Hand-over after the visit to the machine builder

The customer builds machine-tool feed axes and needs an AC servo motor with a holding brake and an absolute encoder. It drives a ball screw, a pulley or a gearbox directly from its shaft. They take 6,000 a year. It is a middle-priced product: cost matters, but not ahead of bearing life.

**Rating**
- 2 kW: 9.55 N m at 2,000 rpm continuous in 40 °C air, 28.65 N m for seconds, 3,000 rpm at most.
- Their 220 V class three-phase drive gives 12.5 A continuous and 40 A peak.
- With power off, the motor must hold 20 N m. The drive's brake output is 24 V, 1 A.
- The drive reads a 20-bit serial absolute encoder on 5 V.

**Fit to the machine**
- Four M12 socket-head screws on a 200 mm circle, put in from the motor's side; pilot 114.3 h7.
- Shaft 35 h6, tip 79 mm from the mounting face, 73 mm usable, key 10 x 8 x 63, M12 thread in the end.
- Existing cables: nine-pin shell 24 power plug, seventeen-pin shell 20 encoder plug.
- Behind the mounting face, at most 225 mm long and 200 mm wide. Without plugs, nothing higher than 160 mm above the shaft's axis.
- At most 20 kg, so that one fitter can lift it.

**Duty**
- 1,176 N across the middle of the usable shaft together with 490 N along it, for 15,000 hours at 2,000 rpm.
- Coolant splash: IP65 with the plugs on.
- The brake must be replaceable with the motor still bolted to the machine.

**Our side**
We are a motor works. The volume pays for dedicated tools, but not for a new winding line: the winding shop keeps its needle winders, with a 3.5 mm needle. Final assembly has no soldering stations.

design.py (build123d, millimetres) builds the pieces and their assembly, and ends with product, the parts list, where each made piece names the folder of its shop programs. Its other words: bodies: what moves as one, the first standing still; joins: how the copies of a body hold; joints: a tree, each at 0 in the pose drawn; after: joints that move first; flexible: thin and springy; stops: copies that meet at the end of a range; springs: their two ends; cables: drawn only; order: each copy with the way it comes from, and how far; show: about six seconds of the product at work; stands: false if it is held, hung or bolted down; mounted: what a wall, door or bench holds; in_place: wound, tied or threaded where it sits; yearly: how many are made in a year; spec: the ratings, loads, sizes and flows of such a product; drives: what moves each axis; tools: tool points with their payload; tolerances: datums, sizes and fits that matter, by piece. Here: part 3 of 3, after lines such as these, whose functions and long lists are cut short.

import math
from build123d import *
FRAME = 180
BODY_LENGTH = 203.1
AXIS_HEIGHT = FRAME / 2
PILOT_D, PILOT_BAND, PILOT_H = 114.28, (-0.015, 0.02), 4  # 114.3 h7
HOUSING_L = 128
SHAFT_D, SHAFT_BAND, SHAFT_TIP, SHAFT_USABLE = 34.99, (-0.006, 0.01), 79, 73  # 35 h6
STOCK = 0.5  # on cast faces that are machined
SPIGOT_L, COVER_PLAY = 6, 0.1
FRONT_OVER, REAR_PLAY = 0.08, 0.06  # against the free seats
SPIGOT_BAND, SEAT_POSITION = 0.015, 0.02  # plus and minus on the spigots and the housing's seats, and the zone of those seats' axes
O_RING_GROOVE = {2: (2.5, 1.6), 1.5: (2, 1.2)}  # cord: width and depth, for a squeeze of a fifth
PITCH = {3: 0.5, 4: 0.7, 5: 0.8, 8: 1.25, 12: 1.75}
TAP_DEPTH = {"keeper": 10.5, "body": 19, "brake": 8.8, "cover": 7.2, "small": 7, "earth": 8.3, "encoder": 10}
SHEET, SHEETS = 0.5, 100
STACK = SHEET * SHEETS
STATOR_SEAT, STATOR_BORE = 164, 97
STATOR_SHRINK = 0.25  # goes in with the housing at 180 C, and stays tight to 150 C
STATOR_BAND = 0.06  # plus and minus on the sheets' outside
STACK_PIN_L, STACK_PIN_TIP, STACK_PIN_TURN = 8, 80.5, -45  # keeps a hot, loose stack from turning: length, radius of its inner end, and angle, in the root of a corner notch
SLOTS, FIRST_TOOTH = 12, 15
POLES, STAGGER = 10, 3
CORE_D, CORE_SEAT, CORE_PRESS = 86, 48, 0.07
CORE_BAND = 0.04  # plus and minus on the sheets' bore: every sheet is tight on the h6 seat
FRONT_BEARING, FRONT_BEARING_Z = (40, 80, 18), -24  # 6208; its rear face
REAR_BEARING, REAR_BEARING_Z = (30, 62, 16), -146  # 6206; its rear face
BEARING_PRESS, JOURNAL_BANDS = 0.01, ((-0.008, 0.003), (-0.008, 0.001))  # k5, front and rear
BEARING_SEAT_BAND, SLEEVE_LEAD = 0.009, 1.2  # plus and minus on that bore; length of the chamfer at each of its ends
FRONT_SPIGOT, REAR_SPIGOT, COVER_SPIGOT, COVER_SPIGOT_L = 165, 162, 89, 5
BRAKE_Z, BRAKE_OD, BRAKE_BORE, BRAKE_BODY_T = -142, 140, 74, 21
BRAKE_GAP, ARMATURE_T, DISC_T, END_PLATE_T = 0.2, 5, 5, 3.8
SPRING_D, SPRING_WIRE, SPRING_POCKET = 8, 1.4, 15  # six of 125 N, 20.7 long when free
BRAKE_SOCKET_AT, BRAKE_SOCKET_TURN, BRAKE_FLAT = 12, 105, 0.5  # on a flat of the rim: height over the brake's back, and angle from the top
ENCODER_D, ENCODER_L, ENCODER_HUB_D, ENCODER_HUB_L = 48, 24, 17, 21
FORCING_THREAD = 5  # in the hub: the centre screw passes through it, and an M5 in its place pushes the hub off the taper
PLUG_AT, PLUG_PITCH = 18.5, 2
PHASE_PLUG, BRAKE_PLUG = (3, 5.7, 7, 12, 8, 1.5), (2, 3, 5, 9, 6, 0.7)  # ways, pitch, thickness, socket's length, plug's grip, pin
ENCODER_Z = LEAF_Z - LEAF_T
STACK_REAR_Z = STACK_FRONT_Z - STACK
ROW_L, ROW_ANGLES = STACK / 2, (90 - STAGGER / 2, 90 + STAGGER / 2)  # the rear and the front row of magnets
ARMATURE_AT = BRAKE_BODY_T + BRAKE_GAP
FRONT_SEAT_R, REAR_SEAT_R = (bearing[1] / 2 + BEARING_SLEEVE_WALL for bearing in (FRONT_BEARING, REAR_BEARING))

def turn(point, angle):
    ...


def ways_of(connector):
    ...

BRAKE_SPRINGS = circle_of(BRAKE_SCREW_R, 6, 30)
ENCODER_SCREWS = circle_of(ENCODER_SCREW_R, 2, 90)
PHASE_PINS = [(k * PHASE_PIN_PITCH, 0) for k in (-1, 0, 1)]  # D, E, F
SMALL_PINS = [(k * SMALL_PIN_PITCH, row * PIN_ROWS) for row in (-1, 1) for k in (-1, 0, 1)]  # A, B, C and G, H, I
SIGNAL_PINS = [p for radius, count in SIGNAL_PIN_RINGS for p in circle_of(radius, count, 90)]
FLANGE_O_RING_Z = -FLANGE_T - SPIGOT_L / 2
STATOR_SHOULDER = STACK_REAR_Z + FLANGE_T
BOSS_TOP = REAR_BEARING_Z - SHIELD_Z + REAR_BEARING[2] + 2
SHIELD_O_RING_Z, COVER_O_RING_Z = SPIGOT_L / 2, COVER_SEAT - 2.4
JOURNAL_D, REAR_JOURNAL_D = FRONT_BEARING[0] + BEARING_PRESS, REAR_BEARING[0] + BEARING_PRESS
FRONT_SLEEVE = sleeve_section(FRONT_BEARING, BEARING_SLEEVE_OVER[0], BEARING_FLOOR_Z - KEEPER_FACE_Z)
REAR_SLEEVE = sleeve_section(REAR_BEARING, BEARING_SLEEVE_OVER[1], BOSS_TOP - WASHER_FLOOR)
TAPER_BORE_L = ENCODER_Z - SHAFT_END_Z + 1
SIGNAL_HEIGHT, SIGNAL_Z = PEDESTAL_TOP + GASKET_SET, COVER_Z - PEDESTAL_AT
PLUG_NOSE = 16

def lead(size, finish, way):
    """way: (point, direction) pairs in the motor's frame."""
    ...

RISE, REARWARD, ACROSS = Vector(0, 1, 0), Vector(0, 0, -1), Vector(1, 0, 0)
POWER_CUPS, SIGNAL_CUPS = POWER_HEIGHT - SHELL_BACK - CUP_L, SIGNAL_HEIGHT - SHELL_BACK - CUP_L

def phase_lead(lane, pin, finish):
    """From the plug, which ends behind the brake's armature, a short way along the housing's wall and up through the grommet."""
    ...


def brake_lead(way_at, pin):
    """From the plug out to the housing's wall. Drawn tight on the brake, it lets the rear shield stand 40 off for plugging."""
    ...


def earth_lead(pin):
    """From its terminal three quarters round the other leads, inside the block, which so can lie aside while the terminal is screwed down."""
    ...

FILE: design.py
def signal_lead(way_number, pin, finish):
    """From the plug once round the encoder, which leaves slack to take the cover off, and up to its cup."""
    x, z, radius = (way_number - 2) * PLUG_PITCH, ENCODER_Z - PLUG_AT, 32 + 1.6 * way_number
    end_z = SIGNAL_Z + pin[0]
    way = [((x, PLUG_NOSE + 10, z), RISE)]
    for angle in range(120, 421, 30):
        way.append(((*turn((radius, 0), angle), z + (end_z - z) * (angle - 120) / 300), (*turn((0, 1), angle), 0)))
    return lead(1.1, finish, [*way, ((pin[1], SIGNAL_CUPS, end_z), RISE)])


# ================================================================ product
def copies(name, count, first=1):
    return [f"{name}-{k}" for k in range(first, first + count)]


def steps(names, way, travel):
    return [{"put": [name], "from": way, "travel": travel} for name in names]


def put(names, way, travel):
    return {"put": names, "from": way, "travel": travel}


def thread(size, spot, start, end):
    return {"male": False, "d": size, "pitch": PITCH[size], "from": [*spot, start], "to": [*spot, end]}


def bought(name, material, finish, grams, **more):
    return {"bought": name, "material": material, "finish": finish, "grams": grams, **more}


def held(size, *spots, **more):
    """Round faces that are held to one band; spots: a (radius, z) on each."""
    return [{"at": [r, 0, z], "size": [-size, size] if isinstance(size, float) else size, **more} for r, z in spots]


def lands(diameter, groove_z):
    """A spigot's lands, on both sides of its O-ring."""
    return [(diameter / 2, groove_z + side * (O_RING_GROOVE[2][0] + STOCK) / 2) for side in (-1, 1)]


def on_axis(z, spot=(0, 0)):
    return [z, spot[0], spot[1] + AXIS_HEIGHT]


FRONT, REAR, TOP = [1, 0, 0], [-1, 0, 0], [0, 0, 1]
BLACK, SHELL_GREY = "#1b1b1d paint", "#3f4244 paint"
BRAKE = "spring-applied brake 25 N m, 24 V 20 W, 140 x 35, toothed disc module 2, 2-way socket"
ENCODER = "optical encoder 48, 20 bit absolute, serial, 5 V 0.15 A, taper bore 1:10, forcing thread M5"
FRONT_BEARING_NAME, REAR_BEARING_NAME = "ball bearing 6208-2RS, 40 x 80 x 18", "ball bearing 6206-2RS, 30 x 62 x 16"
POWER_RECEPTACLE = "circular connector MS3102A24-11P, 9 pins, 500 V, 46 A and 23 A"
SIGNAL_RECEPTACLE = "circular connector MS3102A20-29P, 17 pins, 500 V, 13 A"
STATOR_SHEETS, ROTOR_SHEETS, MAGNETS, COILS = copies("Stator lamination", SHEETS), copies("Rotor lamination", SHEETS), copies("Magnet", 2 * POLES), copies("Coil", SLOTS)
INSULATORS = copies("Tooth insulator", 2 * SLOTS)
FRONT_BEARING_PARTS, REAR_BEARING_PARTS = ([f"{end} bearing {part}-1" for part in ("outer ring", "balls", "inner ring")] for end in ("Front", "Rear"))
BRAKE_PARTS = ["Brake body-1", "Brake coil-1", "Brake socket-1", "Brake armature-1", "Brake disc-1", "Brake end plate-1", *copies("Brake sleeve", 3), *copies("Brake plate screw", 3), *copies("Brake spring", 6)]
ENCODER_PARTS = ["Encoder body-1", "Encoder emitter-1", "Encoder hub-1", "Code disc-1", "Encoder board-1", "Encoder cap-1"]

product = {
    "name": "AC servo motor, 180 mm frame, 2 kW, with brake",
    "yearly": 6000,
    "pieces": {
        "Front flange": {"folder": "front_flange", "material": "aluminium A380", "finish": BLACK},
        "Housing": {"folder": "housing", "material": "aluminium 6063-T6", "finish": BLACK},
        "Rear shield": {"folder": "rear_shield", "material": "aluminium A380", "finish": BLACK},
        "Encoder cover": {"folder": "encoder_cover", "material": "aluminium A380", "finish": BLACK},
        "Connector block": {"folder": "connector_block", "material": "aluminium A380", "finish": BLACK},
        "Stator lamination": {"folder": "stator_lamination", "material": "electrical steel M400-50A", "finish": "grey steel"},
        "Tooth insulator": {"folder": "tooth_insulator", "material": "PBT-GF30 V0", "finish": "#e8dfc4 plastic"},
        "Connection board": {"folder": "connection_board", "material": "FR4", "finish": "green"},
        "Shaft": {"folder": "shaft", "material": "steel C45", "finish": "bright steel"},
        "Rotor lamination": {"folder": "rotor_lamination", "material": "electrical steel M400-50A", "finish": "grey steel"},
        "Balance ring": {"folder": "balance_ring", "material": "stainless steel 304", "finish": "stainless steel"},
        "Front bearing sleeve": {"folder": "front_bearing_sleeve", "material": "steel C45", "finish": "bright steel"},
        "Rear bearing sleeve": {"folder": "rear_bearing_sleeve", "material": "steel C45", "finish": "bright steel"},
        "Bearing keeper": {"folder": "bearing_keeper", "material": "steel DC01", "finish": "zinc steel"},
        "Brake hub": {"folder": "brake_hub", "material": "steel C45", "finish": "blackened steel"},
        "Leaf spring": {"folder": "leaf_spring", "material": "stainless spring steel 301", "finish": "stainless steel", "flexible": True},
        "Block gasket": {"folder": "block_gasket", "material": "rubber NBR", "finish": "black rubber"},
        "Power gasket": {"folder": "power_gasket", "material": "rubber NBR", "finish": "black rubber"},
        "Signal gasket": {"folder": "signal_gasket", "material": "rubber NBR", "finish": "black rubber"},
        "Rating label": {"folder": "rating_label", "material": "PET", "finish": "#e6e7ea plastic"},
        "Slot paper": bought("aramid insulating paper 0.18, class H, from a roll 50 wide", "aramid paper", "#e3d6a8 plastic", 0.65),
        "Coil": bought("enamelled copper winding wire 1.18 mm, class F, 50 turns, 0.12 ohm", "copper", "copper", 76),
        "Magnet": bought("sintered neodymium magnet N38SH, crowned segment 26 x 24.8 x 4.5", "neodymium", "nickel", 17.3),
        "Rotor wrap": bought("glass-fibre banding tape with epoxy resin", "glass fibre and epoxy", "#c9cdb8 plastic", 36),
        "Front bearing outer ring": bought(FRONT_BEARING_NAME, "bearing steel 100Cr6", "bright steel", 180),
        "Front bearing balls": bought(FRONT_BEARING_NAME, "bearing steel 100Cr6", "chrome", 72),
        "Front bearing inner ring": bought(FRONT_BEARING_NAME, "bearing steel 100Cr6", "bright steel", 115),
        "Rear bearing outer ring": bought(REAR_BEARING_NAME, "bearing steel 100Cr6", "bright steel", 100),
        "Rear bearing balls": bought(REAR_BEARING_NAME, "bearing steel 100Cr6", "chrome", 38),
        "Rear bearing inner ring": bought(REAR_BEARING_NAME, "bearing steel 100Cr6", "bright steel", 62),
        "Bearing circlip": bought("shaft circlip DIN 471 40 x 1.75, groove 37.5 x 1.85", "spring steel", "blackened spring steel", 6.01, flexible=True),
        "Hub circlip": bought("shaft circlip DIN 471 35 x 1.5, groove 33 x 1.6", "spring steel", "blackened spring steel", 4.07, flexible=True),
        "Shaft seal": bought("rotary shaft seal 40 x 62 x 7, type AS, fkm", "rubber FKM", "#6b3a2e rubber", 27),
        "Wave washer": bought("wave spring washer for bearing 6206, 61.6 x 52.3 x 0.7, 180 N", "spring steel", "bright steel", 4.57),
        "Flange O-ring": {"bought": "ORING 161x2"},
        "Shield O-ring": {"bought": "ORING 158x2"},
        "Cover O-ring": {"bought": "ORING 86x1.5"},
        "Output key": bought("parallel key DIN6885 AB 10 x 8 x 63, steel C45", "steel C45", "bright steel", 38.5),
        "Hub key": bought("parallel key DIN6885 A 10 x 8 x 22, steel C45", "steel C45", "bright steel", 12.4),
        "Brake body": bought(BRAKE, "mild steel S235", "zinc steel", 1240),
        "Brake coil": bought(BRAKE, "copper, potted", "copper", 400),
        "Brake socket": bought(BRAKE, "PA6-GF30 V0", "black plastic", 0.4),
        "Brake armature": bought(BRAKE, "mild steel S235", "grey steel", 400),
        "Brake disc": bought(BRAKE, "steel carrier with linings", "#4a4038 plastic", 163),
        "Brake end plate": bought(BRAKE, "mild steel S235", "zinc steel", 308),
        "Brake sleeve": bought(BRAKE, "stainless steel 303", "stainless steel", 3.4),
        "Brake plate screw": bought(BRAKE, "bolt steel 23MnB4", "blackened steel", 4.2),
        "Brake spring": bought(BRAKE, "spring steel", "bright steel", 2),
        "Encoder body": bought(ENCODER, "aluminium", "aluminium", 55, threads=[thread(3, p, 0, -TAP_DEPTH["small"]) for p in ENCODER_SCREWS]),
        "Encoder emitter": bought(ENCODER, "epoxy", "clear", 0.3),
        "Encoder hub": bought(ENCODER, "stainless steel 303", "stainless steel", 32, threads=[thread(FORCING_THREAD, (0, 0), -ENCODER_HUB_L, -TAPER_BORE_L)]),
        "Code disc": bought(ENCODER, "glass", "clear", 2.7),
        "Encoder board": bought(ENCODER, "FR4", "green", 7),
        "Encoder cap": bought(ENCODER, "PBT-GF30", "black plastic", 4),
        "Encoder plug": bought("keyed wire plug, 5 ways, 2 mm pitch, 2 A", "PA6", "white plastic", 0.6),
        "Phase socket": bought("keyed board socket, 3 ways, 5.7 mm pitch, 600 V, 23 A", "PA6-GF30 V0", "black plastic", 2),
        "Phase plug": bought("keyed wire plug with latch, 3 ways, 5.7 mm pitch, 600 V, 23 A", "PA6 V0", "white plastic", 3),
        "Brake plug": bought("keyed wire plug with latch, 2 ways, 3 mm pitch, 5 A", "PA6 V0", "white plastic", 0.6),
        "Power receptacle": bought(POWER_RECEPTACLE, "aluminium", SHELL_GREY, 28),
        "Power insert": bought(POWER_RECEPTACLE, "bakelite", "black plastic", 12),
        "Phase pin": bought(POWER_RECEPTACLE, "brass C360", "silver", 2.8),
        "Power pin": bought(POWER_RECEPTACLE, "brass C360", "silver", 1.3),
        "Signal receptacle": bought(SIGNAL_RECEPTACLE, "aluminium", SHELL_GREY, 21),
        "Signal insert": bought(SIGNAL_RECEPTACLE, "bakelite", "black plastic", 8),
        "Signal pin": bought(SIGNAL_RECEPTACLE, "brass C360", "silver", 0.6),
        "Earth terminal": bought("crimp lug with a cranked tongue, uninsulated, 2.5 mm2, hole 4.3", "copper, tinned", "tin", 1.2),
        "Lock washer": bought("spring lock washer M8, DIN 7980, square section, 8.1 x 12.7 x 2", "spring steel", "blackened steel", 0.99),
        "Earth washer": bought("spring lock washer M4, DIN 7980, square section, 4.1 x 7 x 1.2", "spring steel", "zinc steel", 0.2),
        "Block washer": bought("spring lock washer M3, DIN 7980, square section, 3.1 x 5.6 x 1", "spring steel", "blackened steel", 0.11),
        "Receptacle washer": bought("serrated lock washer M3, DIN 6798 A, 3.2 x 6", "spring steel", "zinc steel", 0.07),
        "Grommet": bought("oval push-in cable grommet for a slot 30 x 20, wall 10", "rubber NBR", "black rubber", 1.3),
        # Screws without a lock washer go in with thread locker, which is not listed
        "Body screw": {"bought": "ISO4762 M8x25", "finish": "blackened steel"},
        "Keeper screw": {"bought": "ISO7380 M4x12"},
        "Brake screw": {"bought": "ISO4762 M5x20"},
        "Encoder centre screw": {"bought": "ISO4762 M4x16"},
        "Leaf screw": {"bought": "ISO7045 M3x6"},
        "Cover screw": {"bought": "ISO7045 M4x10", "finish": "blackened steel"},
        "Earth screw": {"bought": "ISO7045 M4x10"},
        "Block screw": {"bought": "ISO7045 M3x12", "finish": "blackened steel"},
        "Receptacle screw": {"bought": "ISO7045 M3x10", "finish": "blackened steel"},
        "Dowel": {"bought": "ISO2338 4x10"},
        "Stack pin": {"bought": "ISO2338 4x8"},
    },
    "bodies": {
        "frame": ["Front flange-1", "Housing-1"],
        # The balls and their cages run at about 0.4 of the shaft's speed, and the brake's disc also floats along its hub
        "rotor": ["Shaft-1", "Output key-1", *copies("Balance ring", 2), *ROTOR_SHEETS, *MAGNETS, "Rotor wrap-1", *FRONT_BEARING_PARTS[1:], *REAR_BEARING_PARTS[1:], "Bearing circlip-1",
                  "Brake hub-1", "Hub key-1", "Hub circlip-1", "Brake disc-1", "Encoder hub-1", "Code disc-1", "Encoder centre screw-1"],
        "armature": ["Brake armature-1"],
    },
    "joins": [
        *[[a, b, "glue"] for stack in (STATOR_SHEETS, ROTOR_SHEETS) for a, b in zip(stack, stack[1:])],  # bonding varnish
        *[[sheet, "Housing-1", "press"] for sheet in STATOR_SHEETS],  # shrunk in
        *[[COILS[k], INSULATORS[k], "tie"] for k in range(SLOTS)],
        *[[COILS[k], INSULATORS[SLOTS + (SLOTS // 2 - 1 - k) % SLOTS], "tie"] for k in range(SLOTS)],
        *[[part, "Connection board-1", "solder"] for part in (*COILS, "Phase socket-1")],
        ["Phase plug-1", "Phase socket-1", "snap"], ["Brake plug-1", "Brake socket-1", "snap"],
        ["Front bearing sleeve-1", "Front flange-1", "press"], ["Rear bearing sleeve-1", "Rear shield-1", "press"],
        *[[part, "Shaft-1", "press"] for part in (*ROTOR_SHEETS, *copies("Balance ring", 2), "Front bearing inner ring-1", "Rear bearing inner ring-1")],
        ["Balance ring-1", ROTOR_SHEETS[0], "glue"], ["Balance ring-2", ROTOR_SHEETS[-1], "glue"],  # with the magnets' epoxy: heat eases their fit
        ["Output key-1", "Shaft-1", "press"], ["Hub key-1", "Shaft-1", "press"],  # the keys are tight between their flanks only
        *[[magnet, ROTOR_SHEETS[SHEETS // 4 + k // POLES * SHEETS // 2], "glue"] for k, magnet in enumerate(MAGNETS)],
        *[[magnet, "Rotor wrap-1", "glue"] for magnet in MAGNETS],
        ["Bearing circlip-1", "Shaft-1", "snap"], ["Hub circlip-1", "Shaft-1", "snap"],
        ["Shaft seal-1", "Front flange-1", "press"],
        ["Dowel-1", "Housing-1", "press"], ["Dowel-2", "Housing-1", "press"],
        ["Stack pin-1", "Housing-1", "press"],  # with retaining compound, which is not listed and also seals the hole
        ["Grommet-1", "Housing-1", "snap"],
        ["Encoder plug-1", "Encoder board-1", "press"],  # its contacts and a friction lock hold it
        ["Rating label-1", "Housing-1", "glue"],
    ],
    "joints": [
        {"name": "shaft", "type": "hinge", "on": "frame", "moves": "rotor", "at": on_axis(0), "axis": FRONT, "after": {"brake release": BRAKE_GAP}},
        # The brake's own coil pulls the armature off the disc, and its springs push it back
        {"name": "brake release", "type": "slide", "on": "frame", "moves": "armature", "at": on_axis(BRAKE_Z + ARMATURE_AT), "axis": REAR, "range": [0, BRAKE_GAP]},
    ],
    "stops": [{"joint": "brake release", "at": 0, "between": ["Brake armature-1", "Brake disc-1"]}, {"joint": "brake release", "at": BRAKE_GAP, "between": ["Brake armature-1", "Brake body-1"]}],
    "springs": [{"copy": f"Brake spring-{k + 1}", "from": ["frame", on_axis(BRAKE_Z + BRAKE_BODY_T - SPRING_POCKET, p)], "to": ["armature", on_axis(BRAKE_Z + ARMATURE_AT, p)]} for k, p in enumerate(BRAKE_SPRINGS)],
    # 0.85 N m/A: 11.2 A give 9.55 N m, 33.7 A give 28.65 N m; 3,000 rpm at most
    "drives": [{"joint": "shaft", "by": ["Coil-1", "Magnet-1"], "rated": 9.55, "peak": 28.65, "speed": 18000, "brake": True}],
    "tools": [{"on": "Shaft-1", "at": on_axis(SHAFT_TIP - SHAFT_USABLE / 2), "payload_kg": 120}],
    # All rails come from the separate servo drive. It has the fuses and the winding's overload guard, and its stop circuit takes off the torque and drops the brake's supply.
    #   Motor: 3 x 220 V, 11.2 A, 33.7 A peak for seconds; power pins D, E, F (46 A), three ETFE leads of 2.5 mm2, keyed plug, connection board, twelve coils in star.
    #   Brake: 24 V, 0.83 A, from the drive's brake relay; power pins A, B, two leads of 0.5 mm2, keyed plug.
    #   Earth: power pin G, 2.5 mm2, ring terminal on a bare spot face of the housing, with a screw of its own. The block's rails, the shields and the cover
    #   seat on bare metal; each receptacle's shell is earthed through four serrated washers and their screws.
    #   Encoder: 5 V, 0.15 A; signal pins for supply, ground, data pair and shield, five wires of 0.14 mm2, keyed plug.
    # The leads are laced to each other and sleeved at the solder cups; lacing and sleeves are not drawn
    "cables": [
        *map(phase_lead, (2, 1, 0), PHASE_PINS, ("red plastic", "white plastic", "black plastic")),
        *map(brake_lead, ways_of(BRAKE_PLUG), SMALL_PINS),
        earth_lead(SMALL_PINS[3]),
        *[signal_lead(k, SIGNAL_PINS[n], finish) for k, (n, finish) in enumerate(((13, "red plastic"), (14, "black plastic"), (12, "blue plastic"), (15, "#7a4aa0 plastic"), (16, "grey plastic")))],
    ],
    # Both receptacles come to the line as harnesses, soldered and crimped on the bench, so the leads have no steps. The plugs go down through the grommet as the block is seated.
    # Each bearing sleeve is bored to size as soon as it is pressed in, and its casting is washed before the next piece goes on.
    # The brake is plugged in while the rear shield stands 40 off. It is then released with 24 V on pins A and B, and the shaft is turned slowly until the teeth slide in.
    # The encoder is plugged in with its cover held beside it; its zero is set before its last two screws are tightened
    "order": [
        {"put": ["Housing-1"]},
        put(["Dowel-1"], FRONT, 12), put(["Dowel-2"], REAR, 12), put(["Stack pin-1"], [0, *turn((1, 0), STACK_PIN_TURN)], 12),
        {"group": "board", "steps": [{"put": ["Connection board-1"]}, put(["Phase socket-1"], REAR, 6)]},
        {"group": "stator", "steps": [
            {"put": STATOR_SHEETS[:1]}, *steps(STATOR_SHEETS[1:], FRONT, 1),
            put(copies("Slot paper", SLOTS), FRONT, 55), put(INSULATORS[:SLOTS], REAR, 30), put(INSULATORS[SLOTS:], FRONT, 30),
            {"put": COILS, "in_place": "wound"},
            put(["@board"], REAR, 10)]},  # then dipped and baked: the varnish sets paper, coils, pegs and board fast
        put(["@stator"], FRONT, 95), put(["Grommet-1"], TOP, 15),
        {"group": "rotor core", "steps": [{"put": ROTOR_SHEETS[:1]}, *steps(ROTOR_SHEETS[1:], REAR, 1)]},

        {"group": "rotor", "steps": [
            {"put": ["Shaft-1"]}, put(["Balance ring-1"], REAR, 150), put(["@rotor core"], REAR, 145), put(["Balance ring-2"], REAR, 95),
            *[put([magnet], [0, *turn((1, 0), ROW_ANGLES[k < POLES] + 360 * k / POLES)], 6) for k, magnet in enumerate(MAGNETS)],
            {"put": ["Rotor wrap-1"], "in_place": "wound"},
            put(["Hub key-1"], TOP, 10), put(["Brake hub-1"], REAR, 90), put(["Hub circlip-1"], REAR, 65), put(REAR_BEARING_PARTS, REAR, 55)]},
        {"group": "drive end", "steps": [
            {"put": ["Front flange-1"]}, put(["Front bearing sleeve-1"], REAR, 25), put(["Flange O-ring-1"], REAR, 10), put(FRONT_BEARING_PARTS, REAR, 25),
            put(["Bearing keeper-1"], REAR, 10), put(copies("Keeper screw", 3), REAR, 15), put(["@rotor"], REAR, 115), put(["Bearing circlip-1"], FRONT, 90), put(["Shaft seal-1"], FRONT, 90)]},
        put(["@drive end"], FRONT, 170), put(copies("Body screw", 4), FRONT, 40),
        {"group": "power inlet", "steps": [
            {"put": ["Connector block-1"]}, put(["Power gasket-1"], TOP, 10), put(["Power receptacle-1", "Power insert-1", *copies("Phase pin", 3), *copies("Power pin", 6)], TOP, 20),
            put(copies("Receptacle washer", 4), TOP, 25), put(copies("Receptacle screw", 4), TOP, 35)]},
        put(["Block gasket-1"], TOP, 10), put(["Earth terminal-1"], TOP, 10), put(["Earth washer-1"], TOP, 10), put(["Earth screw-1"], TOP, 15),
        put(["@power inlet"], TOP, 15), put(copies("Block washer", 4), TOP, 30), put(copies("Block screw", 4), TOP, 40), put(["Phase plug-1"], REAR, 12),
        {"group": "brake end", "steps": [
            {"put": ["Rear shield-1"]}, put(["Rear bearing sleeve-1"], FRONT, 25), put(["Shield O-ring-1"], FRONT, 25), put(["Cover O-ring-1"], REAR, 25),
            put(BRAKE_PARTS, FRONT, 20), put(copies("Brake screw", 3), FRONT, 50), put(["Wave washer-1"], FRONT, 45), put(["Brake plug-1"], [0, *turn((1, 0), BRAKE_SOCKET_TURN)], 10)]},
        put(["@brake end"], REAR, 80), put(copies("Lock washer", 4), REAR, 30), put(copies("Body screw", 4, 5), REAR, 50),
        {"group": "encoder", "steps": [{"put": ENCODER_PARTS}, put(["Leaf spring-1"], FRONT, 5), put(copies("Leaf screw", 2), FRONT, 10)]},
        put(["@encoder"], REAR, 25), put(["Encoder centre screw-1"], REAR, 25), put(copies("Leaf screw", 2, 3), REAR, 35), put(["Encoder plug-1"], TOP, 12),
        {"group": "cover", "steps": [
            {"put": ["Encoder cover-1"]}, put(["Signal gasket-1"], TOP, 10), put(["Signal receptacle-1", "Signal insert-1", *copies("Signal pin", len(SIGNAL_PINS))], TOP, 20),
            put(copies("Receptacle washer", 4, 5), TOP, 25), put(copies("Receptacle screw", 4, 5), TOP, 40)]},
        put(["@cover"], REAR, 40), put(copies("Cover screw", 3), REAR, 50),
        put(["Output key-1"], TOP, 10), put(["Rating label-1"], TOP, 10),
    ],
    "show": [
        {"move": {"brake release": BRAKE_GAP}, "seconds": 0.4},
        {"move": {"shaft": 90}, "seconds": 0.7}, {"move": {"shaft": -90}, "seconds": 0.9},
        {"move": {"shaft": 1080}, "seconds": 2.4, "steady": True}, {"move": {"shaft": 720}, "seconds": 1.2},
        {"move": {"brake release": 0}, "seconds": 0.4},
    ],
    "tolerances": {
        "Front flange": {"features": held(SPIGOT_BAND, *lands(FRONT_SPIGOT + FRONT_OVER, FLANGE_O_RING_Z)) + held("JS7", (FRONT_SEAT_R, FRONT_BEARING_Z + FRONT_BEARING[2] / 2))
                         + held(PILOT_BAND, (PILOT_D / 2, PILOT_H / 2))},
        "Rear shield": {"features": held(SPIGOT_BAND, *lands(REAR_SPIGOT - REAR_PLAY, SHIELD_O_RING_Z)) + held("JS7", (REAR_SEAT_R, BOSS_TOP / 2))},
        "Housing": {"features": held(SPIGOT_BAND, (FRONT_SPIGOT / 2, -SPIGOT_L / 2), (STATOR_SEAT / 2, STATOR_SHOULDER + STACK / 2), (REAR_SPIGOT / 2, SPIGOT_L / 2 - HOUSING_L),
                                     position=SEAT_POSITION)},
        "Stator lamination": {"features": held(STATOR_BAND, ((STATOR_SEAT + STATOR_SHRINK) / 2, SHEET / 2))},
        "Rotor lamination": {"features": held(CORE_BAND, ((CORE_SEAT - CORE_PRESS) / 2, SHEET / 2))},
        "Shaft": {"features": held(SHAFT_BAND, (SHAFT_D / 2, SHAFT_TIP - SHAFT_USABLE / 2)) + held("h6", (CORE_SEAT / 2, STACK_REAR_Z + STACK / 2))
                  + held(JOURNAL_BANDS[0], (JOURNAL_D / 2, FRONT_BEARING_Z + FRONT_BEARING[2] / 2)) + held(JOURNAL_BANDS[1], (REAR_JOURNAL_D / 2, REAR_BEARING_Z + REAR_BEARING[2] / 2))},
        **{f"{end} bearing sleeve": {"features": held("js7", (outer, length / 2)) + held(BEARING_SEAT_BAND, (inner, length / 2))}
           for end, (*_, (outer, length), _, _, (inner, _)) in (("Front", FRONT_SLEEVE), ("Rear", REAR_SLEEVE))},
    },
    "stands": False,
    "mounted": ["Front flange-1"],
    "spec": {
        "grams": 17500, "size": [BODY_LENGTH + SHAFT_TIP, FRAME, None], "mates": [["Front flange-1", "PCD 200"], ["Shaft-1", "M12"]],
        "volts": 220, "watts": 2000, "ip": 65,  # with both plugs screwed on
        "loads": [{"on": "Shaft-1", "newtons": 1176, "way": [0, 0, -1], "at": on_axis(SHAFT_TIP - SHAFT_USABLE / 2)},
                  {"on": "Shaft-1", "newtons": 490, "way": REAR, "at": on_axis(SHAFT_TIP)}, {"joint": "shaft", "newton_metres": 28.65}],
    },
}
